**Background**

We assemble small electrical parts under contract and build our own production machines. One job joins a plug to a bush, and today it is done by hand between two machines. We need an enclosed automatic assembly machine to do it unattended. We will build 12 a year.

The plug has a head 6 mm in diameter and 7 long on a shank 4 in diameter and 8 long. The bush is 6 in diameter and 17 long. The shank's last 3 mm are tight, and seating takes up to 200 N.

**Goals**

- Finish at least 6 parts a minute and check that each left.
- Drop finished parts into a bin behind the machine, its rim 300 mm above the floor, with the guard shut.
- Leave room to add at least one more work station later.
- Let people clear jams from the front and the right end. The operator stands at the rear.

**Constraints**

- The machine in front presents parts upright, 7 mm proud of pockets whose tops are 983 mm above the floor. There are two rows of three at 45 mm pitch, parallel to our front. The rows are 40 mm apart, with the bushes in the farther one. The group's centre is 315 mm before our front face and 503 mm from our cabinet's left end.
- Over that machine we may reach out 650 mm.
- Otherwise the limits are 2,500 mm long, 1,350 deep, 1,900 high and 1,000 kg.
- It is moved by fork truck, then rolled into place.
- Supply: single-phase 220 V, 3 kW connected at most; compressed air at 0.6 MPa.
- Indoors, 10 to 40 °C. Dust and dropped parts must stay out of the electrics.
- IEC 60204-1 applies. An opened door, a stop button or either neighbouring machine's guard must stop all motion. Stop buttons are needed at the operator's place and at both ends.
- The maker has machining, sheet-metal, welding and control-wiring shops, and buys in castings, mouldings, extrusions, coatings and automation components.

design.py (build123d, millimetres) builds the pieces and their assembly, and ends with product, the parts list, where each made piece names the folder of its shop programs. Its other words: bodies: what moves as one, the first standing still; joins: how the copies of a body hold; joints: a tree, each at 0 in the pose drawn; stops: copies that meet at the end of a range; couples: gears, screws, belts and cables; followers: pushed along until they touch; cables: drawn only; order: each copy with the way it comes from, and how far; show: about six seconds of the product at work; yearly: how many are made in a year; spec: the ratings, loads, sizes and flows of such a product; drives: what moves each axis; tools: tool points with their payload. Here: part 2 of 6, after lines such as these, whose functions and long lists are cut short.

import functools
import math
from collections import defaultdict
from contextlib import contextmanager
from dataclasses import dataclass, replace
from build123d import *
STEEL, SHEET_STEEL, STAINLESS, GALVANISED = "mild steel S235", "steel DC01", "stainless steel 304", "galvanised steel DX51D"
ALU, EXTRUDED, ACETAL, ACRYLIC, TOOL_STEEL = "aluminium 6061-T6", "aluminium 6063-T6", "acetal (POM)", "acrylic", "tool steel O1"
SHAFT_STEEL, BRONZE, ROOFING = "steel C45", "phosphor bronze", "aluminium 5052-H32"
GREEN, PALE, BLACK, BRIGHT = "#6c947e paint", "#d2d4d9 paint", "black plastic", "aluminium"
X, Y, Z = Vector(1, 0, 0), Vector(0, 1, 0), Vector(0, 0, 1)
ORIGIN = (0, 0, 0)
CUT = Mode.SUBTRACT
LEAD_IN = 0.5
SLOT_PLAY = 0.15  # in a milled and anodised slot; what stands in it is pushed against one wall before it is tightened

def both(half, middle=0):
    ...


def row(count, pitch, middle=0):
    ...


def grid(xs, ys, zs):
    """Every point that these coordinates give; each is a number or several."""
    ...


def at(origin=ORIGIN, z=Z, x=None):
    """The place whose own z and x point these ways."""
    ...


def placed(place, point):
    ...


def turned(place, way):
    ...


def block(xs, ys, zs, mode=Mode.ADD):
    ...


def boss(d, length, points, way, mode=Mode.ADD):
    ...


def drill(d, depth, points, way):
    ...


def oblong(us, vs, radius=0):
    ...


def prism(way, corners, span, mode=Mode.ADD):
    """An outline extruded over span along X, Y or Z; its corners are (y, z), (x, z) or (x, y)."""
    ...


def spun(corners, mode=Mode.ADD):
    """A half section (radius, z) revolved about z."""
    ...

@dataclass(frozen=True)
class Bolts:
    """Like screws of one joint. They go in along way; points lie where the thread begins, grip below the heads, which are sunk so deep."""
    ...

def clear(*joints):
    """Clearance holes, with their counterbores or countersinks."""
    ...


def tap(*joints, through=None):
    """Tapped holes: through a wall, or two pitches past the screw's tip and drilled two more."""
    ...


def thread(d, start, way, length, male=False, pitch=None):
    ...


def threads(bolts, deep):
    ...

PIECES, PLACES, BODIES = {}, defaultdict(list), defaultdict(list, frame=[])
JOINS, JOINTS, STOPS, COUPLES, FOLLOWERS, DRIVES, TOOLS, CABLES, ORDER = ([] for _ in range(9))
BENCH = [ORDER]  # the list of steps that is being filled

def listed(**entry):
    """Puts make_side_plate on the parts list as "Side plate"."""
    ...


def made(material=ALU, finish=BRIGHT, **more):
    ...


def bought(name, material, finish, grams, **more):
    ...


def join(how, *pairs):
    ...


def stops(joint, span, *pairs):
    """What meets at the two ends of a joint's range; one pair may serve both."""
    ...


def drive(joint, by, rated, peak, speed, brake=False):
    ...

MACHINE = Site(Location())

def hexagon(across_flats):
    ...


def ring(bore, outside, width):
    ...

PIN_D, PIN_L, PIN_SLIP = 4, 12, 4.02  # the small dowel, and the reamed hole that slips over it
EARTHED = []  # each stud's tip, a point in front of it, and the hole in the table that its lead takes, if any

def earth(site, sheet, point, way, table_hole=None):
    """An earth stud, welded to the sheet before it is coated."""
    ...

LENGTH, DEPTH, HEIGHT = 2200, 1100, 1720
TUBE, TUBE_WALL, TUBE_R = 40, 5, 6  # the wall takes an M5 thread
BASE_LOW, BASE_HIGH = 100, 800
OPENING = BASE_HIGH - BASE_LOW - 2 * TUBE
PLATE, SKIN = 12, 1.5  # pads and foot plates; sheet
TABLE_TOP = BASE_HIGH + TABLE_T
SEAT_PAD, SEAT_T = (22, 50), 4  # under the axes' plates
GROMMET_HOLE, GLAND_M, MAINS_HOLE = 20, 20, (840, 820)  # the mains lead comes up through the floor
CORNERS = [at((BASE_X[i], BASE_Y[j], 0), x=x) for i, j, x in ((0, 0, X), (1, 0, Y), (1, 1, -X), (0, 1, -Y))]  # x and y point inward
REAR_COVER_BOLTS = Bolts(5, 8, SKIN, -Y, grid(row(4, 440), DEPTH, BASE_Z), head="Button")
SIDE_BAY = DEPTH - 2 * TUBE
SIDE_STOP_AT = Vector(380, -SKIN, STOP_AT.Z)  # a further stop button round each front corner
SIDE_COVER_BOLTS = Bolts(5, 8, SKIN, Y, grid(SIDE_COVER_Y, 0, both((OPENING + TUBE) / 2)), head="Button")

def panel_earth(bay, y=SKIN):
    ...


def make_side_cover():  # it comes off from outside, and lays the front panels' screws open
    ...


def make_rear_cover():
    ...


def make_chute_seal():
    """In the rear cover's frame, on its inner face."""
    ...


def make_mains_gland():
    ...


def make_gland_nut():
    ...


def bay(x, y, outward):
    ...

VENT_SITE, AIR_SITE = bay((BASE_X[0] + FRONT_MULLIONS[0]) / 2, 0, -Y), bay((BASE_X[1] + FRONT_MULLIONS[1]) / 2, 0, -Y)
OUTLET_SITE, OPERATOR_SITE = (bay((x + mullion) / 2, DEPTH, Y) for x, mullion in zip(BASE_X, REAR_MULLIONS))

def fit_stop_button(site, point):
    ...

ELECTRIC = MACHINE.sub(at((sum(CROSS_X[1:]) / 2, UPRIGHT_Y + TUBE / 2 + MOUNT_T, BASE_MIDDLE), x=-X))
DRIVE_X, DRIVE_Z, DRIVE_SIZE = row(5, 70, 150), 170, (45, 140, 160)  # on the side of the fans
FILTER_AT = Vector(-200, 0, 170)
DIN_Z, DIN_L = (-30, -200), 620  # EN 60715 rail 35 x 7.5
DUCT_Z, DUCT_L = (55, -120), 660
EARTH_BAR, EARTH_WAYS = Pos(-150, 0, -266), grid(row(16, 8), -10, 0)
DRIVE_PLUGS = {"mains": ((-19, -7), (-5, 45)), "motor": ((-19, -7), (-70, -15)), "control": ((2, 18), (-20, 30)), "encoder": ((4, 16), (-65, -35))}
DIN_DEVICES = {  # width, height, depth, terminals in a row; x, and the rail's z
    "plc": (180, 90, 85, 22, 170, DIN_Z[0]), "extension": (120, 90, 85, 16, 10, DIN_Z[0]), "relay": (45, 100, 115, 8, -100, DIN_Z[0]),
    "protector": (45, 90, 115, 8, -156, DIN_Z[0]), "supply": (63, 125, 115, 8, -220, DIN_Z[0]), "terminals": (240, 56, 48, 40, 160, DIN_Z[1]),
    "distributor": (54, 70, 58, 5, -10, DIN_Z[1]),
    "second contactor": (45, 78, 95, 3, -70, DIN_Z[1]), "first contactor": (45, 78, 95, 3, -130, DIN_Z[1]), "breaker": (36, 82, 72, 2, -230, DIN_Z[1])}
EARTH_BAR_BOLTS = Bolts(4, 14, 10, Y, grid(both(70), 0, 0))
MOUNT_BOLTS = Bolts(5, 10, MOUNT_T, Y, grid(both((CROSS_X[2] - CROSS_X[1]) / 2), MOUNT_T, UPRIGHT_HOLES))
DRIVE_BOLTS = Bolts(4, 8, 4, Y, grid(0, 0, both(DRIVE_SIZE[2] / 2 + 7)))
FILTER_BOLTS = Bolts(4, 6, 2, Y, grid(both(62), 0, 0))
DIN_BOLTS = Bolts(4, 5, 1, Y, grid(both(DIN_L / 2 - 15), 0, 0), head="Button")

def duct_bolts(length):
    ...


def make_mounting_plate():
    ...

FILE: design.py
def servo_drive():
    wide, deep, high = DRIVE_SIZE
    with BuildPart() as part:
        block(both(wide / 2), (-deep, 0), both(high / 2))
        block(both(wide / 2), (-4, 0), both(high / 2 + 14))
        for x in row(4, 5, 11):  # heat sink
            block(both(1.2, x), (-90, -8), both(high / 2), CUT)
        for xs, zs in DRIVE_PLUGS.values():
            block(xs, (-deep - 12, -deep), zs)
        clear(DRIVE_BOLTS)
    return part.part


@bought("servo drive 400 W, 220 V, 2.8 A, 8.4 A peak, safe torque off", "PC-ABS", "#33363b plastic", 1000)
def make_transfer_drive():
    return servo_drive()


@bought("servo drive 200 W, 220 V, 1.6 A, 4.8 A peak, safe torque off, brake output", "PC-ABS", "#33363b plastic", 900)
def make_station_drive():
    """On a lift, its current limit is set to the 100 W motor's."""
    return servo_drive()


@bought("line filter 250 V 16 A", "mild steel", "zinc steel", 650)
def make_line_filter():
    with BuildPart() as part:
        prism(Y, oblong(both(52), both(30), 4), (-45, 0))
        block(both(70), (-2, 0), both(20))
        clear(FILTER_BOLTS)
    return part.part


@bought("DIN rail 35 x 7.5, 620 long", "mild steel", "zinc steel", 200)
def make_din_rail():
    half = [(0, 13.5), (-6.5, 13.5), (-6.5, 17.5), (-7.5, 17.5), (-7.5, 12.5), (-1, 12.5)]
    with BuildPart() as part:
        prism(X, half + [(y, -z) for y, z in half[::-1]], both(DIN_L / 2))
        clear(DIN_BOLTS)
    return part.part


def duct(length, wide, deep):
    """Slotted wiring duct along x, its back on y = 0."""
    with BuildPart() as part:
        block(both(length / 2), (-deep, 0), both(wide / 2))
        block(both(length / 2), (2 - deep, -2), both(wide / 2 - 1.5), CUT)
        with Locations(*grid(row(int(length / 15) - 1, 15), -deep / 2, 0)):
            Box(6, deep - 10, wide, mode=CUT)
        clear(replace(duct_bolts(length), sunk=deep))
    return part.part


@bought("slotted wiring duct 30 x 50, 660 long", "PVC", "#9a9da1 plastic", 280)
def make_wiring_duct():
    return duct(DUCT_L, 30, 50)


def din_device(name):
    """A case that clips over the rail, with a row of terminals above and below."""
    wide, high, deep, ways, *_ = DIN_DEVICES[name]
    with BuildPart() as part:
        prism(X, [(-2, -high / 2), (15 - deep, -high / 2), (15 - deep, 16 - high / 2), (-deep, 16 - high / 2),
                  (-deep, high / 2 - 16), (15 - deep, high / 2 - 16), (15 - deep, high / 2), (-2, high / 2)], both(wide / 2))
        block(both(wide / 2), (-6.5, 0), both(17), CUT)
        for z in both(19.5):  # frees the two spring clips
            block(both(wide / 2), (-24, 0), both(0.75, z), CUT)
        block(both(wide / 2), (-7.5, -6.5), both(17.5), CUT)
        drill(3.6, 4, grid(row(ways, wide / ways), 15 - deep, both(high / 2 - 8)), Y)
    return part.part


@bought("PLC with five motion axes, 32 inputs, four of them fast, 24 outputs, 24 V 20 W", "PC-ABS", "#3d4450 plastic", 800)
def make_plc():
    return din_device("plc")


@bought("PLC extension, 32 inputs, 24 outputs, 24 V 8 W", "PC-ABS", "#3d4450 plastic", 450)
def make_plc_extension():
    return din_device("extension")


@bought("safety relay, two channels, manual reset, with instant contacts and others delayed by 0.3 s, 24 V 3 W", "PA6", "#e2b92b plastic", 220)
def make_safety_relay():
    return din_device("relay")


@bought("electronic circuit protector 24 V, eight channels of 2 A", "PA6", "#a9abae plastic", 180)
def make_circuit_protector():
    return din_device("protector")


@bought("power supply 220 V to 24 V 10 A, 240 W, fused", "aluminium", BRIGHT, 1000)
def make_power_supply():
    return din_device("supply")


@bought("circuit breaker 2-pole, 16 A, curve C", "PA6", "white plastic", 230)
def make_breaker():
    return din_device("breaker")


@bought("contactor 3-pole, 18 A, coil 24 V", "PA6", "#55585d plastic", 490)
def make_contactor():
    return din_device("first contactor")


@bought("terminal row for 24 V, 40 ways in three tiers and three groups, with end clamps, 10 A", "PA6", "#a9abae plastic", 550)
def make_terminal_row():
    return din_device("terminals")


@bought("fused mains distribution block, live, neutral and earth, five outlets with a 6 A fuse each, covered", "PA6", "#2e4f9e plastic", 220)
def make_distribution_block():
    return din_device("distributor")


@bought("earth bar, 16 ways", "brass", "brass", 140)
def make_earth_bar():
    with BuildPart() as part:
        block(both(76), (-10, 0), both(6))
        drill(4, 6, EARTH_WAYS, Y)
        clear(EARTH_BAR_BOLTS)
    return part.part


@bought("earth stud M5 with collar, ring terminal and nut", "brass", "brass", 10, threads=[thread(5, ORIGIN, Y, 5, True)])
def make_earth_stud():
    with BuildPart() as part:
        boss(5, 21, [Y * 5], -Y)
        prism(Y, hexagon(10), (-10, 0))
    return part.part


def fit_electrics():
    MACHINE.put(make_mains_gland, Z, Pos(*MAINS_HOLE, BASE_LOW + TUBE + SKIN), OPENING + TUBE)
    MACHINE.put(make_gland_nut, -Z, at((*MAINS_HOLE, BASE_LOW + TUBE), -Z))
    site = ELECTRIC
    with site.group("electrical plate", -Y, 450):
        site.put(make_mounting_plate, -Y)
        for x, make in zip(DRIVE_X[::-1], [make_transfer_drive] + [make_station_drive] * 4):
            site.bolt(make, DRIVE_BOLTS, place=Pos(x, 0, DRIVE_Z))
        site.bolt(make_line_filter, FILTER_BOLTS, place=Pos(FILTER_AT))
        for z in DUCT_Z:
            site.bolt(make_wiring_duct, duct_bolts(DUCT_L), place=Pos(0, 0, z))
        rails = {z: site.bolt(make_din_rail, DIN_BOLTS, place=Pos(0, 0, z)) for z in DIN_Z}
        makes = (make_plc, make_plc_extension, make_safety_relay, make_circuit_protector, make_power_supply, make_terminal_row, make_distribution_block,
                 make_contactor, make_contactor, make_breaker)
        for make, (*_, x, z) in zip(makes, DIN_DEVICES.values()):
            join("snap", (site.put(make, -Y, Pos(x, 0, z)), rails[z]))
        site.bolt(make_earth_bar, EARTH_BAR_BOLTS, place=EARTH_BAR)
    site.screw(MOUNT_BOLTS)


def fit_covers():
    """The right cover is the left one, turned over. The rear one is slid up over the chute."""
    for name, s in (("left", -1), ("right", 1)):
        site, face = bay(s * LENGTH / 2, DEPTH / 2, X * s), Pos(0, -SKIN, 0) * Rot(0, 0, 180) if s > 0 else Location()
        with site.group(f"{name} cover", -Y):
            earth(site, site.put(make_side_cover, -Y, face), panel_earth(SIDE_BAY / 2, 0), Y)
            fit_stop_button(site, Vector(-s * SIDE_STOP_AT.X, SIDE_STOP_AT.Y, SIDE_STOP_AT.Z))
        site.screw(SIDE_COVER_BOLTS)
    site = bay(0, DEPTH, Y)
    with site.group("rear cover", turned(site.place.inverse(), CHUTE_WAY)):
        sheet = site.put(make_rear_cover, -Y)
        earth(site, sheet, panel_earth(SIDE_BAY / 2, 0), Y)
        join("glue", (site.put(make_chute_seal, Y), sheet))
    site.screw(REAR_COVER_BOLTS.seen_from(site.place))


# ================================================================ guard (the machine's own frame; profiles run along their own z)

PROFILE, DOOR_PROFILE = 30, 20
SLOTS = {30: (8.2, 2.2, 16.5, 8, 11, 5), 20: (6.2, 1.6, 11, 6, 5.8, 4.2)}  # T-slot: opening, lip, inside width, depth, floor; centre bore
PANE_T, PANE_PLAY = {30: 6, 20: 5}, 1  # a gasket takes up the play in the slots
GUARD_X, GUARD_Y = both(LENGTH / 2 - PROFILE / 2), (PROFILE / 2, DEPTH - PROFILE / 2)
GUARD_Z = (TABLE_TOP + PROFILE / 2, HEIGHT - PROFILE / 2)
GUARD_MIDDLE = sum(GUARD_Z) / 2
GUARD_OPEN = HEIGHT - TABLE_TOP - 2 * PROFILE
SIDE_OPEN = DEPTH - 2 * PROFILE
GUARD_MULLIONS = ((-406, 145), (-660, 420))  # front, rear
TRANSOM_Z, STUB_Y = 1445, 795  # on the right side
HOLD_X, HOLD_Y = (-900, -150, 350, 900), both(300)  # screws into the table
VENT_SLOTS = (12, 16, (140, 8))  # count, pitch, size
ROOF_T = 4
GUARD_EARTH = Vector(940, DEPTH - PROFILE, GUARD_Z[0])  # on the rear sill
SEAM = 2  # round the doors
DOOR_HIGH, SIDE_DOOR_HIGH = GUARD_OPEN - 2 * SEAM, TRANSOM_Z - GUARD_Z[0] - PROFILE - 2 * SEAM
WIDE_DOOR = GUARD_MULLIONS[0][1] - GUARD_MULLIONS[0][0] - PROFILE - 2 * SEAM
NARROW_DOOR = (GUARD_X[1] - GUARD_MULLIONS[0][1] - PROFILE - 3 * SEAM) / 2
CORNER_ARM, CORNER_T, CORNER_HOLES = 80, 3, (40, 68)
HINGE_IN, HINGE_HIGH, HINGE_PIN, DOOR_SWING = 112, 38, Vector(-3.5, -5, 0), 120
HANDLE, SWITCH_IN = (100, 16, 36), 60  # length, width, height; the switch, from the door's free edge

CORNER_BOLTS = Bolts(4, 8, CORNER_T, Y, [Vector(*p) for s in CORNER_HOLES for p in ((s, 0, DOOR_PROFILE / 2), (DOOR_PROFILE / 2, 0, s))], head="Button")
DOOR_LEAF_BOLTS = Bolts(4, 8, 3, Y, grid(DOOR_PROFILE / 2, 0, both(12)), 2, "Button")
POST_LEAF_BOLTS = replace(DOOR_LEAF_BOLTS, points=grid(-SEAM - PROFILE / 2, 0, both(12)))
HANDLE_BOLTS = Bolts(4, 12, 7, Y, grid(0, 0, both(HANDLE[0] / 2 - 8)), HANDLE[2])
CATCH_BOLTS = Bolts(4, 10, 4, -Y, grid(both(22), 0, 0))
STRIKER_BOLTS = replace(CATCH_BOLTS, grip=5, head="Button")
BRACKET_BOLTS = [Bolts(5, 10, 4, -X, [Vector(0, 20, 0)], head="Button"), Bolts(5, 10, 4, -Y, [Vector(20, 0, 0)], head="Button")]
ROOF_BOLTS = Bolts(5, 10, ROOF_T, -Z, grid(row(4, 660), GUARD_Y, HEIGHT) + grid(GUARD_X, DEPTH / 2 + 100, HEIGHT), head="Button")


def slot_section(side):
    opening, lip, inside, deep, floor, _ = SLOTS[side]
    top = side / 2
    half = [(opening / 2, top), (opening / 2, top - lip), (inside / 2, top - lip), (inside / 2, top - deep + (inside - floor) / 2), (floor / 2, top - deep)]
    return half + [(-u, v) for u, v in half[::-1]]


def profile_section(side, z=0):
    with BuildSketch(Plane.XY.offset(z)) as section:
        RectangleRounded(side, side, side / 15)
        Circle(SLOTS[side][5] / 2, mode=CUT)
        with PolarLocations(0, 4):
            Polygon(*slot_section(side)[::-1], align=None, mode=CUT)
    return section.sketch


def profile(length, side=PROFILE, tapped=False):
    """T-slot profile along z, its middle at the origin; tapped: M6 in both ends of the centre bore."""
    extrude(profile_section(side, -length / 2), amount=length)
    for s in (-1, 1) if tapped else ():
        drill(6, 20, [Z * s * length / 2], Z * -s)


def through_bolts(points, way, length=35):
    """M6 screws across a guard profile whose far face is at the points; their heads sit on the floor of its slot."""
    return Bolts(6, length, PROFILE - SLOTS[PROFILE][3], way, points, SLOTS[PROFILE][3], "Button")


def cross_holes(zs, way):
    clear(through_bolts([way * PROFILE / 2 + Z * z for z in zs], way))


# A post's x points along the front or rear rails. A rail's y points up.
@made(EXTRUDED)
def make_left_post():
    with BuildPart() as part:
        profile(HEIGHT - TABLE_TOP)
        cross_holes([z - GUARD_MIDDLE for z in GUARD_Z], X)
    return part.part


@made(EXTRUDED)
def make_right_post():
    with BuildPart() as part:
        profile(HEIGHT - TABLE_TOP)
        cross_holes([z - GUARD_MIDDLE for z in GUARD_Z], X)
        for way in (Y, -Y):
            cross_holes([TRANSOM_Z - GUARD_MIDDLE], way)
    return part.part


def guard_rail(length, up=(), down=(), tapped=True):
    """A rail with holes for screws that go up, and down, through it."""
    with BuildPart() as part:
        profile(length, tapped=tapped)
        for places, way in ((up, Y), (down, -Y)):
            if places:
                cross_holes(places, way)
    return part.part


@made(EXTRUDED)
def make_front_sill():
    return guard_rail(LENGTH - 2 * PROFILE, GUARD_MULLIONS[0], HOLD_X)


@made(EXTRUDED)
def make_front_head_rail():
    return guard_rail(LENGTH - 2 * PROFILE, down=GUARD_MULLIONS[0])


@made(EXTRUDED)
def make_rear_sill():
    return guard_rail(LENGTH - 2 * PROFILE, GUARD_MULLIONS[1], HOLD_X)


@made(EXTRUDED)
def make_rear_head_rail():
    return guard_rail(LENGTH - 2 * PROFILE, down=GUARD_MULLIONS[1])


@made(EXTRUDED)
def make_left_sill():
    return guard_rail(SIDE_OPEN, [0], HOLD_Y, False)


@made(EXTRUDED)
def make_right_sill():
    return guard_rail(SIDE_OPEN, down=HOLD_Y, tapped=False)


@made(EXTRUDED)
def make_left_head_rail():
    return guard_rail(SIDE_OPEN, down=[0], tapped=False)


@made(EXTRUDED)
def make_right_head_rail():
    return guard_rail(SIDE_OPEN, down=[STUB_Y - DEPTH / 2], tapped=False)


@made(EXTRUDED)
def make_transom():
    return guard_rail(SIDE_OPEN, [STUB_Y - DEPTH / 2])


@made(EXTRUDED)
def make_guard_mullion():
    return guard_rail(GUARD_OPEN)


@made(EXTRUDED)
def make_guard_stub():
    return guard_rail(GUARD_Z[1] - TRANSOM_Z - PROFILE)


def door_bar(length):
    with BuildPart() as part:
        profile(length, DOOR_PROFILE)
    return part.part


@made(EXTRUDED)
def make_door_stile():
    return door_bar(DOOR_HIGH)


@made(EXTRUDED)
def make_side_door_stile():
    return door_bar(SIDE_DOOR_HIGH)


@made(EXTRUDED)
def make_wide_door_bar():
    return door_bar(WIDE_DOOR - 2 * DOOR_PROFILE)


@made(EXTRUDED)
def make_narrow_door_bar():
    return door_bar(NARROW_DOOR - 2 * DOOR_PROFILE)


REAR_LINES = (GUARD_X[0], *GUARD_MULLIONS[1], GUARD_X[1])
GUARD_RISE, UPPER_RISE = GUARD_Z[1] - GUARD_Z[0], GUARD_Z[1] - TRANSOM_Z
WINDOW_SIZES = {  # width and height between the profiles' centre lines; the profile; where screw heads stand in the sill
    **{name: (b - a, GUARD_RISE, PROFILE, [x - (a + b) / 2 for x in HOLD_X if a < x < b])
       for name, a, b in zip(("rear left", "rear middle", "rear right"), REAR_LINES, REAR_LINES[1:])},
    "left": (DEPTH / 2 - GUARD_Y[0], GUARD_RISE, PROFILE, [HOLD_Y[0] + (DEPTH / 2 - GUARD_Y[0]) / 2]),
    "transom": (STUB_Y - GUARD_Y[0], UPPER_RISE, PROFILE, []),
    "vent": (GUARD_Y[1] - STUB_Y, UPPER_RISE, PROFILE, []),
    "wide door": (WIDE_DOOR - DOOR_PROFILE, DOOR_HIGH - DOOR_PROFILE, DOOR_PROFILE, []),
    "narrow door": (NARROW_DOOR - DOOR_PROFILE, DOOR_HIGH - DOOR_PROFILE, DOOR_PROFILE, []),
    "side door": (WIDE_DOOR - DOOR_PROFILE, SIDE_DOOR_HIGH - DOOR_PROFILE, DOOR_PROFILE, [])}


def sheet_in_slots(name, short, thick, mode=Mode.ADD):
    """A sheet that stops so far short of the slots' floors, notched for the screw heads."""
    wide, high, side, heads = WINDOW_SIZES[name]
    half_wide, half_high = ((v - side) / 2 + SLOTS[side][3] - short for v in (wide, high))
    prism(Y, oblong(both(half_wide), both(half_high), 1), both(thick / 2), mode)
    for x in heads if mode == Mode.ADD else ():
        prism(Y, oblong(both(10, x), both(5 - short, -half_high), 2), both(thick), CUT)


def pane(name):
    with BuildPart() as part:
        sheet_in_slots(name, PANE_PLAY, PANE_T[WINDOW_SIZES[name][2]])
    return part.part


def gasket(name):
    """Drawn as fitted, with its sprung lips pressed back"""
    side = WINDOW_SIZES[name][2]
    opening, _, _, deep, *_ = SLOTS[side]
    with BuildPart() as part:
        sheet_in_slots(name, PANE_PLAY / 4, opening)
        sheet_in_slots(name, PANE_PLAY, PANE_T[side], CUT)
        sheet_in_slots(name, deep, 2 * opening, CUT)
    return part.part


def glazing_strip(name):
    wide, high, side, _ = WINDOW_SIZES[name]
    length = round(2 * (wide + high - 2 * side + 4 * SLOTS[side][3]), -1)
    return bought(f"EPDM glazing channel for a {PANE_T[side]} mm pane in profile {side}, cut to {length:.0f}", "rubber", "#b9babd rubber", round(length / 50))


@made(ACRYLIC, "clear")
def make_rear_left_pane():
    return pane("rear left")


@glazing_strip("rear left")
def make_rear_left_gasket():
    return gasket("rear left")


@made(ACRYLIC, "clear")
def make_rear_middle_pane():
    return pane("rear middle")


@glazing_strip("rear middle")
def make_rear_middle_gasket():
    return gasket("rear middle")


@made(ACRYLIC, "clear")
def make_rear_right_pane():
    return pane("rear right")


@glazing_strip("rear right")
def make_rear_right_gasket():
    return gasket("rear right")


@made(ACRYLIC, "clear")
def make_left_pane():
    return pane("left")


@glazing_strip("left")
def make_left_gasket():
    return gasket("left")


@made(ACRYLIC, "clear")
def make_transom_pane():
    return pane("transom")


@glazing_strip("transom")
def make_transom_gasket():
    return gasket("transom")


@made(ACRYLIC, "#6f6f6c plastic")
def make_vent_pane():
    count, pitch, (long, wide) = VENT_SLOTS
    with BuildPart() as part:
        sheet_in_slots("vent", PANE_PLAY, PANE_T[PROFILE])
        with BuildSketch(Plane.XZ):
            with GridLocations(1, pitch, 1, count):
                SlotOverall(long, wide)
        extrude(amount=PANE_T[PROFILE], both=True, mode=CUT)
    return part.part


@glazing_strip("vent")
def make_vent_gasket():
    return gasket("vent")


@made(ACRYLIC, "clear")
def make_wide_door_pane():
    return pane("wide door")


@glazing_strip("wide door")
def make_wide_door_gasket():
    return gasket("wide door")


@made(ACRYLIC, "clear")
def make_narrow_door_pane():
    return pane("narrow door")


@glazing_strip("narrow door")
def make_narrow_door_gasket():
    return gasket("narrow door")


@made(ACRYLIC, "clear")
def make_side_door_pane():
    return pane("side door")


@glazing_strip("side door")
def make_side_door_gasket():
    return gasket("side door")


@made(STAINLESS, "stainless steel")
def make_corner_plate():
    arm, wide = CORNER_ARM, DOOR_PROFILE - 1
    with BuildPart() as part:
        prism(Y, [(1, 1, 2), (arm, 1, 2), (arm, wide, 2), (wide, wide, 2), (wide, arm, 2), (1, arm, 2)], (-CORNER_T, 0))
        clear(CORNER_BOLTS)
    return part.part


@made(ROOFING, BRIGHT)
def make_roof():
    with BuildPart() as part:
        prism(Z, oblong(both(LENGTH / 2 - 2), both(DEPTH / 2 - 2), 4), (0, ROOF_T))
        clear(ROOF_BOLTS.seen_from(Pos(0, DEPTH / 2, HEIGHT)))
    return part.part


NUTS = {20: (10, 5.8, 3.1, 1), 30: (15.5, 7.8, 4.3, 1.5)}  # hammer nuts: length, width, thickness under the lips, bevel


def hammer_nut(side, m):
    """Drawn turned and tight; the profile's face is z = 0, and its slot runs along x."""
    (long, wide, thick, bevel), lip = NUTS[side], SLOTS[side][1]
    with BuildPart() as part:
        spun([(m / 2, -0.5), (wide / 2, -0.5), (wide / 2, -lip), (long / 2, -lip), (long / 2, bevel - lip - thick), (long / 2 - bevel, -lip - thick), (m / 2, -lip - thick)])
        block(both(wide / 2 + 0.05), both(long), both(side), Mode.INTERSECT)
    return part.part


@bought("quarter-turn T-nut M4 for a 6 mm slot", "mild steel", "zinc steel", 1.2, threads=[thread(4, (0, 0, -0.5), -Z, 4.2)])
def make_door_nut():
    return hammer_nut(DOOR_PROFILE, 4)


@bought("quarter-turn T-nut M4 for an 8 mm slot", "mild steel", "zinc steel", 3.8, threads=[thread(4, (0, 0, -0.5), -Z, 6)])
def make_post_nut():
    return hammer_nut(PROFILE, 4)


@bought("quarter-turn T-nut M5 for an 8 mm slot", "mild steel", "zinc steel", 3.5, threads=[thread(5, (0, 0, -0.5), -Z, 6)])
def make_rail_nut():
    return hammer_nut(PROFILE, 5)


@bought("serrated earthing T-nut M5 for an 8 mm slot", "mild steel", "zinc steel", 3.5, threads=[thread(5, (0, 0, -0.5), -Z, 6)])
def make_earthing_nut():  # it bites through the anodising, as the profiles' end threads do
    return hammer_nut(PROFILE, 5)


HINGE = "stop hinge 42 x 38 for 20 and 30 profile, 120 degrees"
KNUCKLE = 9


@bought(HINGE, "zinc", "black paint", 28)
def make_hinge_post_leaf():
    x, y = HINGE_PIN.X, HINGE_PIN.Y
    face = [placed(Pos(HINGE_PIN) * Rot(0, 0, -DOOR_SWING), (s, -y, 0)) for s in (5, 8)]  # the open door's stile
    with BuildPart() as part:
        prism(Y, oblong((x - 21, x), both(HINGE_HIGH / 2), 2), (y, 0))
        for s in (-1, 1):  # stop lugs
            prism(Z, [(x - 8, y), (x, y), *[(p.X, p.Y) for p in face]], (s * 14, s * HINGE_HIGH / 2))
        boss(KNUCKLE, HINGE_HIGH, [HINGE_PIN - Z * HINGE_HIGH / 2], Z)
        drill(KNUCKLE + 0.6, 16, [HINGE_PIN - Z * 8], Z)
        boss(4, 16, [HINGE_PIN - Z * 8], Z)
        clear(POST_LEAF_BOLTS)
    return part.part


@bought(HINGE, "zinc", "black paint", 22)
def make_hinge_door_leaf():
    x, y = HINGE_PIN.X, HINGE_PIN.Y
    with BuildPart() as part:
        prism(Y, oblong((x + 9, x + 21), both(HINGE_HIGH / 2), 2), (y, 0))
        block((x + KNUCKLE / 2 + 0.5, x + 10), (y, 0), both(13.5))
        block((x, x + 8), (y, y + 4), both(7.95))
        boss(KNUCKLE, 15.9, [HINGE_PIN - Z * 7.95], Z)
        drill(4.1, 16, [HINGE_PIN - Z * 8], Z)
        clear(DOOR_LEAF_BOLTS)
    return part.part


@bought("bridge handle 100, holes 84", "PA6", BLACK, 24)
def make_door_handle():
    long, wide, high = HANDLE
    with BuildPart() as part:
        prism(X, [(0, -long / 2), (-high, -long / 2, 12), (-high, long / 2, 12), (0, long / 2),
                  (0, long / 2 - 16), (9 - high, long / 2 - 16, 6), (9 - high, 16 - long / 2, 6), (0, 16 - long / 2)], both(wide / 2))
        clear(HANDLE_BOLTS)
    return part.part


@bought("coded door safety switch with a 30 N magnetic catch, 2 NC, 24 V", "PA6", "#3a3436 plastic", 60)
def make_door_switch():
    """On the inner face of the rail above a door; its nose is the door's stop."""
    nose = DOOR_PROFILE - PROFILE + STRIKER_BOLTS.grip
    with BuildPart() as part:
        block(both(30), (0, 4), both(12))
        prism(X, [(0, 12), (16, 12), (16, -36), (nose, -36), (nose, -18), (0, -18)], both(15))
        clear(CATCH_BOLTS)
    return part.part


@bought("coded actuator with catch plate, for the door safety switch", "stainless steel", "#3a3436 paint", 25)
def make_door_striker():
    with BuildPart() as part:
        prism(Y, oblong(both(28), both(8), 2), (0, STRIKER_BOLTS.grip))
        clear(STRIKER_BOLTS)
    return part.part


@bought("corner bracket 30 x 30 for profile 30", "aluminium", BRIGHT, 20)
def make_corner_bracket():
    with BuildPart() as part:
        prism(Z, [(0, 0), (30, 0), (30, 4), (4, 30), (0, 30)], both(13))
        block((4, 30), (4, 30), both(10), CUT)
        clear(*BRACKET_BOLTS)
    return part.part


def hammer_nuts(site, make, bolts, slot):
    """Each nut drops into the slot, which runs that way, and turns a quarter."""
    for p in bolts.points:
        turn = {"at": tuple(placed(site.place, p)), "axis": tuple(turned(site.place, bolts.way)), "angle": 90}
        site.step([site.copy(make, at(p, -bolts.way, slot))], -bolts.way, 10, turn=turn)


def glaze(site, makes, place, travel):
    """The gasket is laid round the pane's edge, and both slide down into the slots."""
    with site.group(f"{makes[0].title} {len(PLACES[makes[0].title]) + 1}".lower(), Z, travel):
        site.put(makes[0], Z, place)
        BENCH[-1].append({"put": [site.copy(makes[1], place)], "in_place": "wound"})  # one turn of a flexible strip


def fit_door(name, place, wide, high, stile, bar, glass):
    """place: the middle of the hinged edge, on the outer face; x runs across the door and y into the machine."""
    frame = MACHINE.sub(place)
    door = frame.joint(name, "hinge", HINGE_PIN, -Z, (0, DOOR_SWING), holds_by="hand")  # shut, the switch's magnet holds it
    half, up = DOOR_PROFILE / 2, turned(place, Z).Z
    hinges, grip = [Pos(0, 0, z) for z in both(high / 2 - HINGE_IN)], Pos(wide - half, 0, 0)
    switch = frame.sub(at((wide - SWITCH_IN, PROFILE, up * (high / 2 + SEAM + PROFILE / 2)), Z * up, X * up))
    hammer_nuts(switch, make_post_nut, CATCH_BOLTS, X)
    catch = switch.bolt(make_door_switch, CATCH_BOLTS, travel=30)
    hammer_nuts(frame, make_post_nut, POST_LEAF_BOLTS.moved(*hinges), Z)
    with frame.group(name, -Y):
        stiles = door.put_all(stile, -Y, [Pos(x, half, 0) for x in (half, wide - half)])
        glaze(door, glass, Pos(wide / 2, half, 0), high)
        for s in (-1, 1):
            door.put(bar, Z * s, at((wide / 2, half, s * (high / 2 - half)), X))
        for x, z, along in ((0, -1, X), (wide, -1, Z), (wide, 1, -X), (0, 1, -Z)):
            corner = door.sub(at((x, 0, z * high / 2), along.cross(Y), along))
            hammer_nuts(corner, make_door_nut, CORNER_BOLTS.where(lambda p: p.X > p.Z), X)
            hammer_nuts(corner, make_door_nut, CORNER_BOLTS.where(lambda p: p.X < p.Z), Z)
            corner.bolt(make_corner_plate, CORNER_BOLTS)
        hammer_nuts(door, make_door_nut, DOOR_LEAF_BOLTS.moved(*hinges), Z)
        for hinge in hinges:
            leaves = door.step([frame.copy(make_hinge_post_leaf, hinge), door.copy(make_hinge_door_leaf, hinge)], -Y)
        door.screw(DOOR_LEAF_BOLTS.moved(*hinges))
        hammer_nuts(door, make_door_nut, HANDLE_BOLTS.moved(grip), Z)
        door.bolt(make_door_handle, HANDLE_BOLTS, place=grip)
        top = door.sub(Pos(wide - SWITCH_IN, DOOR_PROFILE, up * (high / 2 - half)))
        hammer_nuts(top, make_door_nut, STRIKER_BOLTS, X)
        striker = top.bolt(make_door_striker, STRIKER_BOLTS)
    frame.screw(POST_LEAF_BOLTS.moved(*hinges))
    stops(name, (0, DOOR_SWING), (striker, catch), (stiles[0], leaves[0]))
    return switch


HOLD_BOLTS = through_bolts(grid(HOLD_X, GUARD_Y, TABLE_TOP) + grid(GUARD_X, [DEPTH / 2 + y for y in HOLD_Y], TABLE_TOP), -Z)
DOOR_SWITCHES = []

def fit_guard():
    site, half, (low, high) = MACHINE, PROFILE / 2, GUARD_Z
    along_x, along_y = (lambda y, z: at((0, y, z), X, Y)), (lambda x, z: at((x, DEPTH / 2, z), Y, -X))
    ends = lambda y, z: [through_bolts([Vector(x - s * half, y, z)], X * -s) for x, s in zip(GUARD_X, (-1, 1))]
    for name, y, mullions, sill, side in zip(("front", "rear"), GUARD_Y, GUARD_MULLIONS, (make_front_sill, make_rear_sill), (-Y, Y)):
        with site.group(f"guard {name}", side, 700):
            site.put(sill, Z, along_x(y, low))
            site.put(make_left_post, -X, Pos(GUARD_X[0], y, GUARD_MIDDLE))
            site.put(make_right_post, X, at((GUARD_X[1], y, GUARD_MIDDLE), x=-X))
            site.put_all(make_guard_mullion, Z, [Pos(x, y, GUARD_MIDDLE) for x in mullions])
            site.screw(*ends(y, low), through_bolts(grid(mullions, y, low + half), Z))
    with site.group("guard left", -X):
        site.put(make_left_sill, Z, along_y(GUARD_X[0], low))
        site.put(make_guard_mullion, Z, Pos(GUARD_X[0], DEPTH / 2, GUARD_MIDDLE))
        site.screw(through_bolts(grid(GUARD_X[0], DEPTH / 2, low + half), Z))
    site.put(make_right_sill, X, along_y(GUARD_X[1], low))
    site.screw(HOLD_BOLTS.where(lambda p: p.Y == GUARD_Y[0]), beside=Y * -60)
    site.screw(HOLD_BOLTS.where(lambda p: p.Y != GUARD_Y[0]), stand_off=GUARD_OPEN)
    hammer_nuts(site, make_earthing_nut, Bolts(5, 5, 0, Y, [GUARD_EARTH]), X)
    site.put(make_earth_stud, -Y, Pos(GUARD_EARTH), 20)
    EARTHED.append([GUARD_EARTH - Y * 16, GUARD_EARTH - Y * 70, "doors"])
    upper = (TRANSOM_Z + high) / 2
    with site.group("guard transom", X):
        site.put(make_transom, Z, along_y(GUARD_X[1], TRANSOM_Z))
        site.put(make_guard_stub, Z, Pos(GUARD_X[1], STUB_Y, upper))
        site.screw(through_bolts(grid(GUARD_X[1], STUB_Y, TRANSOM_Z + half), Z))
    site.screw(*[through_bolts(grid(GUARD_X[1], y + s * half, TRANSOM_Z), Y * s) for y, s in zip(GUARD_Y, (1, -1))])

    rear = ((make_rear_left_pane, make_rear_left_gasket), (make_rear_middle_pane, make_rear_middle_gasket), (make_rear_right_pane, make_rear_right_gasket))
    for glass, a, b in zip(rear, REAR_LINES, REAR_LINES[1:]):
        glaze(site, glass, Pos((a + b) / 2, GUARD_Y[1], GUARD_MIDDLE), GUARD_RISE)
    for y, way in zip(GUARD_Y, (Y, -Y)):
        glaze(site, (make_left_pane, make_left_gasket), at((GUARD_X[0], (y + DEPTH / 2) / 2, GUARD_MIDDLE), x=way), GUARD_RISE)
    for glass, y in zip(((make_transom_pane, make_transom_gasket), (make_vent_pane, make_vent_gasket)), GUARD_Y):
        glaze(site, glass, at((GUARD_X[1], (y + STUB_Y) / 2, upper), x=Y), high - TRANSOM_Z)
    for y, mullions, make in zip(GUARD_Y, GUARD_MULLIONS, (make_front_head_rail, make_rear_head_rail)):
        site.put(make, Z, along_x(y, high))
        site.screw(*ends(y, high), through_bolts(grid(mullions, y, high - half), -Z))
    for x, y, make in zip(GUARD_X, (DEPTH / 2, STUB_Y), (make_left_head_rail, make_right_head_rail)):
        site.put(make, Z, along_y(x, high))
        site.screw(through_bolts(grid(x, y, high - half), -Z))
    for corner in CORNERS:
        bracket = site.sub(corner * Pos(PROFILE - TUBE / 2, PROFILE - TUBE / 2, high))
        for bolts, slot in zip(BRACKET_BOLTS, (Y, X)):
            hammer_nuts(bracket, make_rail_nut, bolts, slot)
        bracket.put(make_corner_bracket, Z)
        bracket.screw(*BRACKET_BOLTS, beside=Z * 40, stand_off=25)

    edge, side_z = half + SEAM, (low + TRANSOM_Z) / 2
    narrow = (NARROW_DOOR, DOOR_HIGH, make_door_stile, make_narrow_door_bar, (make_narrow_door_pane, make_narrow_door_gasket))
    short = (WIDE_DOOR, SIDE_DOOR_HIGH, make_side_door_stile, make_wide_door_bar, (make_side_door_pane, make_side_door_gasket))
    tall = (WIDE_DOOR, DOOR_HIGH, make_door_stile, make_wide_door_bar, (make_wide_door_pane, make_wide_door_gasket))
    DOOR_SWITCHES.extend([
        fit_door("left door", Pos(GUARD_MULLIONS[0][0] + edge, 0, GUARD_MIDDLE), *tall),
        fit_door("middle door", Pos(GUARD_MULLIONS[0][1] + edge, 0, GUARD_MIDDLE), *narrow),
        fit_door("right door", at((GUARD_X[1] - edge, 0, GUARD_MIDDLE), -Z, -X), *narrow),
        fit_door("near end door", at((LENGTH / 2, GUARD_Y[0] + edge, side_z), Z, Y), *short),
        fit_door("far end door", at((LENGTH / 2, GUARD_Y[1] - edge, side_z), -Z, -Y), *short)])

    hammer_nuts(site, make_rail_nut, ROOF_BOLTS.where(lambda p: p.Y in GUARD_Y), X)
    hammer_nuts(site, make_rail_nut, ROOF_BOLTS.where(lambda p: p.Y not in GUARD_Y), Y)
    site.put(make_roof, Z, Pos(0, DEPTH / 2, HEIGHT))
    site.screw(ROOF_BOLTS)


# ================================================================ bought drive parts (shafts and rods along z)

AIR_BAR, TRACK_BAR = 5, 3  # the long and the short valve block
SERVOS = {60: (49.5, 50, 14, 30, 5), 40: (32.5, 30, 8, 25, 4)}  # flange: hole square, pilot, shaft, its length, screw
MOTOR_FLANGE, PILOT_T, PILOT_PLAY = 7, 3, 0.04


def servo_bolts(size, length=16):
    square, *_, m = SERVOS[size]
    return Bolts(m, length, MOTOR_FLANGE, Z, grid(both(square / 2), both(square / 2), 0))


def servo_sockets(size, length):
    """For power and for the encoder."""
    return grid(0, size / 2 + 8, (size / 2 + 10 - length, 12 - length))


def servo(size, length):
    """Its flange is z = 0 and its body lies below; the encoder is under the end cap."""
    square, pilot, shaft, _, m = SERVOS[size]
    half, cap = size / 2, size / 2
    with BuildPart() as part:
        prism(Z, oblong(both(half), both(half), 4), (cap - length, 0))
        prism(Z, oblong(both(half - 1.5), both(half - 1.5), 8), (-length, cap - length))
        drill(2.6 * m, length, grid(both(square / 2), both(square / 2), -MOTOR_FLANGE), -Z)  # room for the screws
        for x, y in ((x, y) for x in both(half) for y in both(half)):
            block(both(half - square / 2, x), both(half - square / 2, y), (-length, -MOTOR_FLANGE), CUT)
        for socket in servo_sockets(size, length):
            block(both(7), (half - 2, socket.Y), both(7, socket.Z))
        boss(pilot, PILOT_T, [ORIGIN], Z)
        drill(shaft + 0.1, length - 2, [(0, 0, PILOT_T)], -Z)
        drill(size / 2 + 1, length - cap - 22, [(0, 0, -12)], -Z)  # stator bore
        clear(servo_bolts(size))
    return part.part


def rotor(size, length):
    _, _, shaft, out, _ = SERVOS[size]
    with BuildPart() as part:
        boss(shaft, length + out - 6, [(0, 0, out)], -Z)
        chamfer(part.edges().filter_by(GeomType.CIRCLE), LEAD_IN)
        boss(size / 2, length - size / 2 - 22.2, [(0, 0, -12.1)], -Z)  # magnets
    return part.part


SERVO_400 = "AC servo motor 400 W, 220 V, 1.27 N m, 3000 rpm, 17-bit encoder, flange 60"
SERVO_200 = "AC servo motor 200 W, 220 V, 0.64 N m, 3000 rpm, 17-bit encoder, flange 60"
SERVO_100 = "AC servo motor 100 W with spring brake, 220 V, 0.32 N m, 3000 rpm, 17-bit encoder, flange 40"
SERVO_L = {SERVO_400: 102, SERVO_200: 84, SERVO_100: 113}


@bought(SERVO_400, "aluminium", "black paint", 950)
def make_transfer_motor():
    return servo(60, SERVO_L[SERVO_400])


@bought(SERVO_400, "steel C45", "steel", 300)
def make_transfer_rotor():
    return rotor(60, SERVO_L[SERVO_400])


@bought(SERVO_200, "aluminium", "black paint", 650)
def make_slide_motor():
    return servo(60, SERVO_L[SERVO_200])


@bought(SERVO_200, "steel C45", "steel", 220)
def make_slide_rotor():
    return rotor(60, SERVO_L[SERVO_200])


@bought(SERVO_100, "aluminium", "black paint", 560)
def make_lift_motor():
    return servo(40, SERVO_L[SERVO_100])


@bought(SERVO_100, "steel C45", "steel", 140)
def make_lift_rotor():
    return rotor(40, SERVO_L[SERVO_100])


CLAMP_OUT = 0.36  # a hub's clamp screw from its axis, over its diameter


def coupling(outside, length, bores):
    """Two slit clamp hubs with disc packs between them, from z = 0 up; they take 0.15 of offset between a housing's two seats."""
    r, hub = outside / 2, length / 2 - 2
    with BuildPart() as part:
        spun([(bores[0] / 2, 0), (r, 0), (r, hub), (r - 2, hub), (r - 2, length - hub), (r, length - hub), (r, length),
              (bores[1] / 2, length), (bores[1] / 2, length / 2), (bores[0] / 2, length / 2)])
        for z in (hub / 2, length - hub / 2):
            block((0, r), both(0.5), both(hub / 2, z), CUT)
            boss(outside / 10, outside / 2, [(CLAMP_OUT * outside, -outside / 4, z)], Y)  # clamp screw
    return part.part


COUPLING_L, SMALL_COUPLING_L = 34, 26
BELT_COUPLING_D, SCREW_COUPLING_D, LIFT_COUPLING_D = 39, 32, 20


@bought("double-disc coupling 39 x 34, clamp hubs 12 and 14, 10 N m", "aluminium", BRIGHT, 90)
def make_transfer_coupling():
    return coupling(BELT_COUPLING_D, COUPLING_L, (12, 14))


@bought("double-disc coupling 32 x 34, clamp hubs 10 and 14, 4 N m", "aluminium", BRIGHT, 64)
def make_slide_coupling():
    return coupling(SCREW_COUPLING_D, COUPLING_L, (10, 14))


@bought("double-disc coupling 20 x 26, clamp hubs 8 and 8, 1.2 N m", "aluminium", BRIGHT, 18)
def make_lift_coupling():
    return coupling(LIFT_COUPLING_D, SMALL_COUPLING_L, (8, 8))


BEARINGS, BEARING_W = {12: 28, 10: 26}, 8  # 6001 or 7001, and 6000: bore and outside diameter


@listed(bought="BEARING 6001")
def make_inner_ring_12():
    return ring(12, 17.1, BEARING_W)


@listed(bought="BEARING 6001")
def make_outer_ring_28():
    return ring(17.16, BEARINGS[12], BEARING_W)


@listed(bought="BEARING 6000")
def make_inner_ring_10():
    return ring(10, 15.1, BEARING_W)


@listed(bought="BEARING 6000")
def make_outer_ring_26():
    return ring(15.16, BEARINGS[10], BEARING_W)


THRUST_BEARING = "angular contact ball bearing 7001, 12 x 28 x 8, sealed, one of a back-to-back pair that is matched for light preload"


@bought(THRUST_BEARING, "bearing steel", "ground steel", 7)
def make_thrust_inner_ring():
    return ring(12, 17.1, BEARING_W)


@bought(THRUST_BEARING, "bearing steel", "ground steel", 14)
def make_thrust_outer_ring():
    return ring(17.16, BEARINGS[12], BEARING_W)


def bearing(fixed, turning, place, side, shaft, rings=(make_inner_ring_12, make_outer_ring_28)):
    """The inner ring is pressed on its shaft; the outer one slides into its bore."""
    inner, _ = fixed.step([turning.copy(rings[0], place), fixed.copy(rings[1], place)], side)
    join("press", (inner, shaft))


# Size 20 profile rails run along y, their underside on z = 0.
RAIL_W, RAIL_H, RAIL_PITCH, BLOCK_W, BLOCK_H, BLOCK_L = 20, 17.5, 60, 44, 30, 92
T_STROKE, SLIDE_STROKE = 780, 400
RAIL_OVER = 10  # past the block, at a stop
BLOCK_BOLTS = Bolts(5, 16, 11, -Z, grid(both(16), both(25), BLOCK_H), 20)
BUFFER_D, BUFFER_L, BUFFER_Z, BUFFER_STUD = 20, 20, 40, 10  # origin: under its face, with y pointing away from the carriage
BUFFER_BLOCK = (24, 50, 52, 14)  # width, length, height, wall
BUFFER_BOLTS = Bolts(6, 25, BUFFER_BLOCK[3], -Z, grid(0, (BUFFER_L + 24, BUFFER_L + 41), 0))
GUIDE = "linear guideway size 20 with one long block, 21 kN, rail cut to {}"


def rail_length(stroke):
    return stroke + BLOCK_L + 2 * RAIL_OVER


def rail_bolts(stroke):
    return Bolts(5, 20, 9, -Z, grid(0, row(int((rail_length(stroke) - 12) // RAIL_PITCH) + 1, RAIL_PITCH), 0), RAIL_H - 9)


def rail_pins(stroke, middle, side):
    """Two dowels on that side are the edge that a rail is pushed against"""
    return [placed(middle, p) for p in grid(side * (RAIL_W + PIN_D) / 2, both(stroke / 2 - 20), 0)]


def buffer_places(xs, middle, reach):
    """At both ends of an axis whose carriage comes so far from the middle."""
    return [at((x, middle + s * reach, 0), x=X * s) for s in (-1, 1) for x in xs]


def rail_section(play=0):
    w, waist = RAIL_W / 2 + play, 7.3 + play
    half = [(w, 0), (w, 8), (waist, 10), (waist, 12), (w, 14), (w, 16.6 + play), (w - 0.9, RAIL_H + play)]
    return half + [(-x, z) for x, z in half[::-1]]


def rail(stroke):
    with BuildPart() as part:
        prism(Y, rail_section(), both(rail_length(stroke) / 2))
        clear(rail_bolts(stroke))
    return part.part


def guide_block():
    with BuildPart() as part:
        block(both(BLOCK_W / 2), both(32.5), (4.6, BLOCK_H))
        block(both(BLOCK_W / 2 - 0.7), both(BLOCK_L / 2), (4.6, BLOCK_H - 1.3))  # end caps and wipers
        prism(Y, rail_section(0.05), both(BLOCK_L / 2), CUT)
        tap(BLOCK_BOLTS, through=6)
    return part.part


@bought(GUIDE.format(rail_length(T_STROKE)), "bearing steel", "ground steel", 1970)
def make_transfer_rail():
    return rail(T_STROKE)


@bought(GUIDE.format(rail_length(T_STROKE)), "bearing steel", "ground steel", 390, threads=threads(BLOCK_BOLTS, 6))
def make_transfer_block():
    return guide_block()


@bought(GUIDE.format(rail_length(SLIDE_STROKE)), "bearing steel", "ground steel", 1130)
def make_slide_rail():
    return rail(SLIDE_STROKE)


@bought(GUIDE.format(rail_length(SLIDE_STROKE)), "bearing steel", "ground steel", 390, threads=threads(BLOCK_BOLTS, 6))
def make_slide_block():
    return guide_block()


@bought("polyurethane buffer 20 x 20 with M6 stud, 7 J at 3 kN", "rubber", "#8a4a2c rubber", 14,
        threads=[thread(6, (0, BUFFER_L, BUFFER_Z), Y, BUFFER_STUD, True)])
def make_buffer():
    with BuildPart() as part:
        boss(BUFFER_D, BUFFER_L, [Z * BUFFER_Z], Y)
        fillet(part.edges().sort_by(Axis.Y)[0], 2)
        boss(6, BUFFER_STUD, [(0, BUFFER_L, BUFFER_Z)], Y)
    return part.part


@made()
def make_buffer_block():
    (wide, long, high, wall), y = BUFFER_BLOCK, BUFFER_L
    with BuildPart() as part:
        prism(X, [(y, 0), (y + long, 0), (y + long, wall), (y + wall, wall, 4.5), (y + wall, high), (y, high)], both(wide / 2))
        drill(6, wall, [(0, y, BUFFER_Z)], Y)
        clear(BUFFER_BOLTS)
    return part.part


def fit_rail(fixed, moving, makes, stroke, middle, drawn):
    """A rail about middle, and its block at drawn."""
    _, slider = fixed.step([fixed.copy(makes[0], middle), moving.copy(makes[1], drawn)], Z)
    bolts, under = rail_bolts(stroke).moved(middle), (fixed.place.inverse() * moving.place * drawn).position.Y
    covered = lambda p: abs(p.Y - under) < BLOCK_L / 2 + 6
    fixed.screw(bolts.where(lambda p: not covered(p)))
    fixed.screw(bolts.where(covered), aside={slider: (0, BLOCK_L + 15, 0)})


def fit_buffers(site, places):
    """They meet the carriage itself, above its guide block."""
    for place in places:
        site.bolt(make_buffer_block, BUFFER_BOLTS, place=place)
    return [site.sub(place).put(make_buffer, -Y, travel=BUFFER_STUD + 5) for place in places]


SENSOR_BOLTS = Bolts(3, 12, 8, -X, grid(0, both(7), 0))
T_LIMIT_LEAD, SLIDE_LIMIT_LEAD = 20, 10  # a limit sensor trips so far before the buffer; from full speed the axes brake in 12 and 4


@bought("photoelectric sensor, reach 10 mm, NC, 24 V 20 mA", "PBT-GF30", "#26262a plastic", 10)
def make_limit_sensor():
    """Its back is x = 0, and it looks up."""
    with BuildPart() as part:
        prism(X, oblong(both(13), (-6, 8), 2), (0, 8))
        boss(5, 1.5, [(4, 0, 8)], Z)
        clear(SENSOR_BOLTS)
    return part.part


@bought("laser sensor with background suppression, reach 60 mm, 24 V 20 mA", "PBT-GF30", "#26262a plastic", 10)
def make_part_sensor():
    """Its back is x = 0, and it looks along x."""
    with BuildPart() as part:
        prism(X, oblong(both(13), both(7), 2), (0, 8))
        boss(5, 1.5, [(8, 0, 0)], X)
        clear(SENSOR_BOLTS)
    return part.part


def air_force(bore, rod=0, bar=AIR_BAR):
    return round(bar / 10 * math.pi / 4 * (bore ** 2 - rod ** 2))


# Bore: side, length less stroke, hole square, rod, its stand-out, its thread; bore 25 to ISO 21287
COMPACT = {25: (40, 39, 26, 10, 6, 6), 12: (25, 22, 15.5, 6, 3.5, 3)}
PUSHER_STROKE, PRESS_STROKE, LOCATOR_STROKE = 50, 25, 10


def cylinder_corners(bore, z):
    return grid(both(COMPACT[bore][2] / 2), both(COMPACT[bore][2] / 2), z)


def compact_ports(bore, stroke):
    return grid(0, -COMPACT[bore][0] / 2 - 8, (-6, 6 - COMPACT[bore][1] - stroke))


def compact_body(bore, stroke):
    """Its rod end is z = 0."""
    side, dead, _, rod, _, _ = COMPACT[bore]
    length = dead + stroke
    with BuildPart() as part:
        prism(Z, oblong(both(side / 2), both(side / 2), side / 10), (-length, 0))
        for x in both(side / 2):  # grooves for the magnetic switches
            block(both(2.5, x), both(2), (-length, 0), CUT)
        drill(bore, stroke + 8, [(0, 0, 8 - length)], Z)
        drill(rod + 0.1, dead - 16, [ORIGIN], -Z)
        drill(4.5 if bore == 25 else 3.4, length, cylinder_corners(bore, 0), -Z)
        boss(8, 8, compact_ports(bore, stroke), Y)  # push-in flow controls
    return part.part


def compact_rod(bore, stroke):
    """Drawn in."""
    _, dead, _, rod, out, m = COMPACT[bore]
    with BuildPart() as part:
        boss(rod, dead + stroke + out - 8, [(0, 0, out)], -Z)
        boss(bore - 0.1, 8, [(0, 0, 8 - dead - stroke)], Z)
        drill(m, 2.5 * m, [(0, 0, out)], -Z)
    return part.part


def compact(bore, stroke, grams, rod=False):
    *_, out, m = COMPACT[bore]
    return bought(f"short-stroke air cylinder, bore {bore}, stroke {stroke}, with flow controls and two 24 V magnetic switches",
                  *(("steel C45", "chrome") if rod else ("aluminium", "#4c4644 paint")), grams, threads=[thread(m, (0, 0, out), -Z, 2.5 * m)] * rod)


@compact(25, PRESS_STROKE, 185)
def make_press_cylinder():
    return compact_body(25, PRESS_STROKE)


@compact(25, PRESS_STROKE, 45, rod=True)
def make_press_rod():
    return compact_rod(25, PRESS_STROKE)


@compact(12, LOCATOR_STROKE, 42)
def make_locator_cylinder():
    return compact_body(12, LOCATOR_STROKE)


@compact(12, LOCATOR_STROKE, 8, rod=True)
def make_locator_rod():
    return compact_rod(12, LOCATOR_STROKE)


def fit_cylinder(site, name, makes, bore, stroke, speed, side, bar=AIR_BAR):
    """The cylinder at the site, its rod drawn in; gives the rod's site, whose origin is the rod's tip."""
    rod = site.joint(name, "slide", ORIGIN, Z, (0, stroke))
    parts = site.step([site.copy(makes[0]), rod.copy(makes[1])], side, 100)
    stops(name, (0, stroke), parts)
    drive(name, parts, air_force(bore, 0, bar), air_force(bore, 0, bar), speed)
    return rod.sub(Pos(0, 0, COMPACT[bore][4]))


# ---------------------------------------------------------------- pushers (origin: middle of the yoke's face, drawn in; +y is the mounting side)

PUSHER = "guided air cylinder, bore 25, stroke 50, two 16 mm guide rods in plain bushes, with flow controls and two 24 V magnetic switches"
PUSHER_BODY, YOKE, YOKE_GAP, PUSHER_ROD = (93, 42, 87.5), (91, 38, 10), 6, 12
PUSHER_FRONT = -YOKE[2] - YOKE_GAP
PUSHER_RODS, PUSHER_PORTS = grid(both(32), 0, -YOKE[2]), grid(0, -PUSHER_BODY[1] / 2 - 8, (PUSHER_FRONT - 10, PUSHER_FRONT - 34))
PUSHER_BOLTS = Bolts(6, 16, 8, -Y, grid(both(17), PUSHER_BODY[1] / 2, (PUSHER_FRONT - 17, PUSHER_FRONT - 61)))
YOKE_FACE_BOLTS = Bolts(5, 20, 12, -Z, grid(-PUSHER_STROKE / 2, both(10), 0))
YOKE_EDGE_BOLTS = Bolts(5, 14, 6, Y, grid(both(13), -YOKE[1] / 2, -YOKE[2] / 2))


@bought(PUSHER, "aluminium", BRIGHT, 760, threads=threads(PUSHER_BOLTS, 11))
def make_pusher_cylinder():
    wide, thick, long = PUSHER_BODY
    span = (PUSHER_FRONT - long, PUSHER_FRONT)
    with BuildPart() as part:
        prism(Z, oblong(both(wide / 2), both(thick / 2), 3), span)
        for x in both(16):  # grooves for the magnetic switches
            block(both(2, x), both(2.5, -thick / 2), span, CUT)
        drill(16.1, long + YOKE_GAP, PUSHER_RODS, -Z)
        drill(PUSHER_ROD + 0.1, long / 2, [Z * PUSHER_FRONT], -Z)
        drill(25, PUSHER_STROKE + 8, [Z * (span[0] + 8)], Z)
        boss(8, 8, PUSHER_PORTS, Y)  # push-in flow controls
        tap(PUSHER_BOLTS, through=11)
    return part.part


@bought(PUSHER, "steel C45", "chrome", 560, threads=threads(YOKE_FACE_BOLTS, YOKE[2]) + threads(YOKE_EDGE_BOLTS, 11))
def make_pusher_yoke():
    piston = PUSHER_FRONT - PUSHER_BODY[2] + 8
    with BuildPart() as part:
        prism(Z, oblong(both(YOKE[0] / 2), both(YOKE[1] / 2), 3), (-YOKE[2], 0))
        boss(16, YOKE_GAP + PUSHER_BODY[2], PUSHER_RODS, -Z)
        boss(PUSHER_ROD, -piston, [ORIGIN], -Z)
        boss(24.9, 8, [Z * piston], Z)
        tap(YOKE_FACE_BOLTS, through=YOKE[2])
        tap(YOKE_EDGE_BOLTS, through=11)
    return part.part


def fit_pusher(site, name, speed, out=False, **more):
    """The cylinder at the site, drawn in or out; gives the yoke's site."""
    span = (-PUSHER_STROKE, 0) if out else (0, PUSHER_STROKE)
    yoke = site.joint(name, "slide", ORIGIN, Z, span, Pos(0, 0, PUSHER_STROKE * out), **more)
    parts = site.step([site.copy(make_pusher_cylinder), yoke.copy(make_pusher_yoke)], -Y)
    stops(name, span, parts)
    drive(name, parts, air_force(25, PUSHER_ROD * out, TRACK_BAR), air_force(25, 0, TRACK_BAR), speed)
    return yoke


# ---------------------------------------------------------------- grippers (origin: middle of the top; the jaws open along x)

GRIPPER = "parallel gripper with a double-acting air cylinder, size 10, stroke 6, 34 N a jaw at 0.6 MPa, with 24 V magnetic switch"
GRIPPER_W, GRIPPER_T, JAW_STROKE, GRIPPER_L = 23, 16, 3, 108
GRIP_FORCE, GRIPPER_PORTS = round(34 * AIR_BAR / 6), grid(0, -GRIPPER_T / 2 - 7, (-7, -22))
GRIPPER_BOLTS = Bolts(3, 20, 13, Y, grid(both(8), GRIPPER_T / 2, -35), 3)
FINGER_BOLTS = Bolts(3, 8, 4, -X, grid(7, 0, (-72, -79)))
FINGER_FACE, FINGER_VEE, FINGER_TIP = 0.5, 2.5, (-GRIPPER_L, -87)  # the 90 degree groove's depth
GRIPPER_SLOT, GRIPPER_LAND = GRIPPER_W + SLOT_PLAY, 3  # a gripper stands between two lands, which hold it upright and on its pitch


@bought(GRIPPER, "aluminium", "#e9e9ec paint", 55)
def make_gripper_body():
    with BuildPart() as part:
        prism(Z, oblong(both(GRIPPER_W / 2), both(GRIPPER_T / 2), 1.5), (-52, 0))
        block(both(9), both(6), (-56, -52))
        block(both(15), both(7), (-65, -56))  # jaw guide
        for s in (-1, 1):
            block((s, s * (11 + JAW_STROKE)), both(5.05), (-62.05, -57.95), CUT)
            block((s * 1.5, s * (7.5 + JAW_STROKE)), both(4.2), (-65, -62), CUT)
            block(both(2, s * GRIPPER_W / 2), both(2), (-28, 0), CUT)  # switch grooves
        boss(7, 7, GRIPPER_PORTS, Y)  # push-in fittings
        clear(GRIPPER_BOLTS)
    return part.part


@bought(GRIPPER, "stainless steel", "stainless steel", 6, threads=threads(FINGER_BOLTS, 5))
def make_gripper_jaw():
    with BuildPart() as part:
        block((1, 11), both(5), (-62, -58))
        block((2, 7), both(4), (-84, -62))
        tap(FINGER_BOLTS, through=5)
    return part.part


def finger():
    """The grooves of a pair centre the part both ways and stand it upright, near the middle of the stroke."""
    low, high = FINGER_TIP
    with BuildPart() as part:
        prism(Y, [(7, -67), (11, -67), (11, -90), (7, -96), (7, low), (FINGER_FACE, low), (FINGER_FACE, high), (7, high, 2.5)], both(4))
        prism(Z, [(FINGER_FACE, -FINGER_VEE), (FINGER_FACE + FINGER_VEE, 0), (FINGER_FACE, FINGER_VEE)], FINGER_TIP, CUT)
        clear(FINGER_BOLTS)
    return part.part


@made(ALU, "#b4d2c6 anodised")
def make_head_finger():
    return finger()


@made(STAINLESS, "stainless steel")
def make_station_finger():
    return finger()


def fit_gripper(site, name, make_finger):
    """Its fingers go on at the bench; it is screwed to a face that lies at y = half its thickness."""
    jaws = [site.joint(f"{name} {which}", "slide", (0, 0, -60), X * s, (0, JAW_STROKE), at(x=X * s)) for which, s in (("jaw", 1), ("other jaw", -1))]
    with site.group(name, -Y):
        body, *parts = site.step([site.copy(make_gripper_body), *[jaw.copy(make_gripper_jaw) for jaw in jaws]], Z)
        for jaw, part in zip(jaws, parts):
            jaw.bolt(make_finger, FINGER_BOLTS, travel=20)
            stops(jaw.body, (0, JAW_STROKE), (body, part))
            drive(jaw.body, [body, part], GRIP_FORCE, GRIP_FORCE, 30)  # one piston works both jaws through levers
    site.screw(GRIPPER_BOLTS)
    TOOLS.append({"on": body, "at": tuple(placed(site.place, (0, 0, -GRIPPER_L))), "payload_kg": 0.2})


# ================================================================ transfer (origin: on the bed plate's centre line, level with the cabinet's front)

TRANSFER = MACHINE.sub(Pos(-900, 0, 1407))
BED_HALF, BED_Y, BED_T = 108, (-585, 590), 12
BED_LINE, BED_TUBE_Z = BED_HALF - TUBE / 2, -BED_T - SEAT_T - TUBE / 2
STAND_Y = (80, 520)
STAND_FOOT_Z = TABLE_TOP - TRANSFER.place.position.Z
STAND_TOP = BED_TUBE_Z - TUBE / 2
STAND_POST = STAND_TOP - STAND_FOOT_Z - PLATE
STAND_FOOT, BRACE_RUN = (140, 40), 250  # half sizes of a foot plate; the 45 degree brace's centre line, along y
T_MIDDLE, T_DRAWN, T_RAIL_X, CARRIAGE_HALF = 45, -30, both(60), 56
T_RAILS = [Pos(x, T_MIDDLE, 0) for x in T_RAIL_X]  # the right one lies against dowels; the left one is run in by the carriage before it is tightened
T_BUFFERS = buffer_places((T_RAIL_X[0], BED_LINE), T_MIDDLE, T_STROKE / 2 + CARRIAGE_HALF)  # a pair takes the head's 6 J, should it coast in
BELT_X, BELT_W, BELT_T, PULLEY_Z, PULLEY_Y = 25, 15, 1.7, 83, (-515, 545)  # HTD 5M
PULLEY_TEETH, PULLEY_OD, GEAR_RATIO = 20, 30.7, 5
BELT_LEAD = 5 * PULLEY_TEETH
PULLEY_ROOM, PULLEY_BLOCK = 36, (15, 50, 108)  # between the blocks; their thickness, width and top above the bed plate
FOOT_HALF, FOOT_FLOOR, FOOT_T = PULLEY_ROOM / 2 + PULLEY_BLOCK[0], 12, 15  # a pulley's two blocks stand in line in the channel of one foot
DRIVE_FOOT, IDLER_FOOT = 41, 33  # half lengths
TENSION_GAP, TENSION_BLOCK = 8, (44, 14, 20)  # a draw screw sets the belt to 500 N a span, the drive's peak, so that neither span goes slack
TENSION_Y = -IDLER_FOOT - TENSION_GAP
DRIVE_FOOT_AT, IDLER_FOOT_AT = (Pos(BELT_X, y, 0) for y in PULLEY_Y[::-1])
NECK_D, NECK_L, NECK_ROOM, SHAFT_HOLE = 50, 88, (42, 54), 16  # the coupling's housing
NECK_SEAT = 22  # its spigot's bore, which is cut in line with the bearing's
GEARHEAD_L, GEARHEAD_PILOT = 82, 50
JOURNAL_D, SHAFT_END_D = 12.01, 11.98  # m5 for the bearings; the end that they slide over
T_COVER_TOP, T_COVER_SLOT = 123, (-535, 63)  # the side slots' start and height
DOG_W, CLAMP_L = T_LIMIT_LEAD + 10, 40  # the dog, which covers a limit sensor on into the buffers; a belt clamp, which grips eight teeth of one end
T_SENSOR_Y = (-80, *both(T_STROKE / 2 - T_LIMIT_LEAD + DOG_W / 2, T_MIDDLE))  # home and limits
POST_DUCT_L = 480
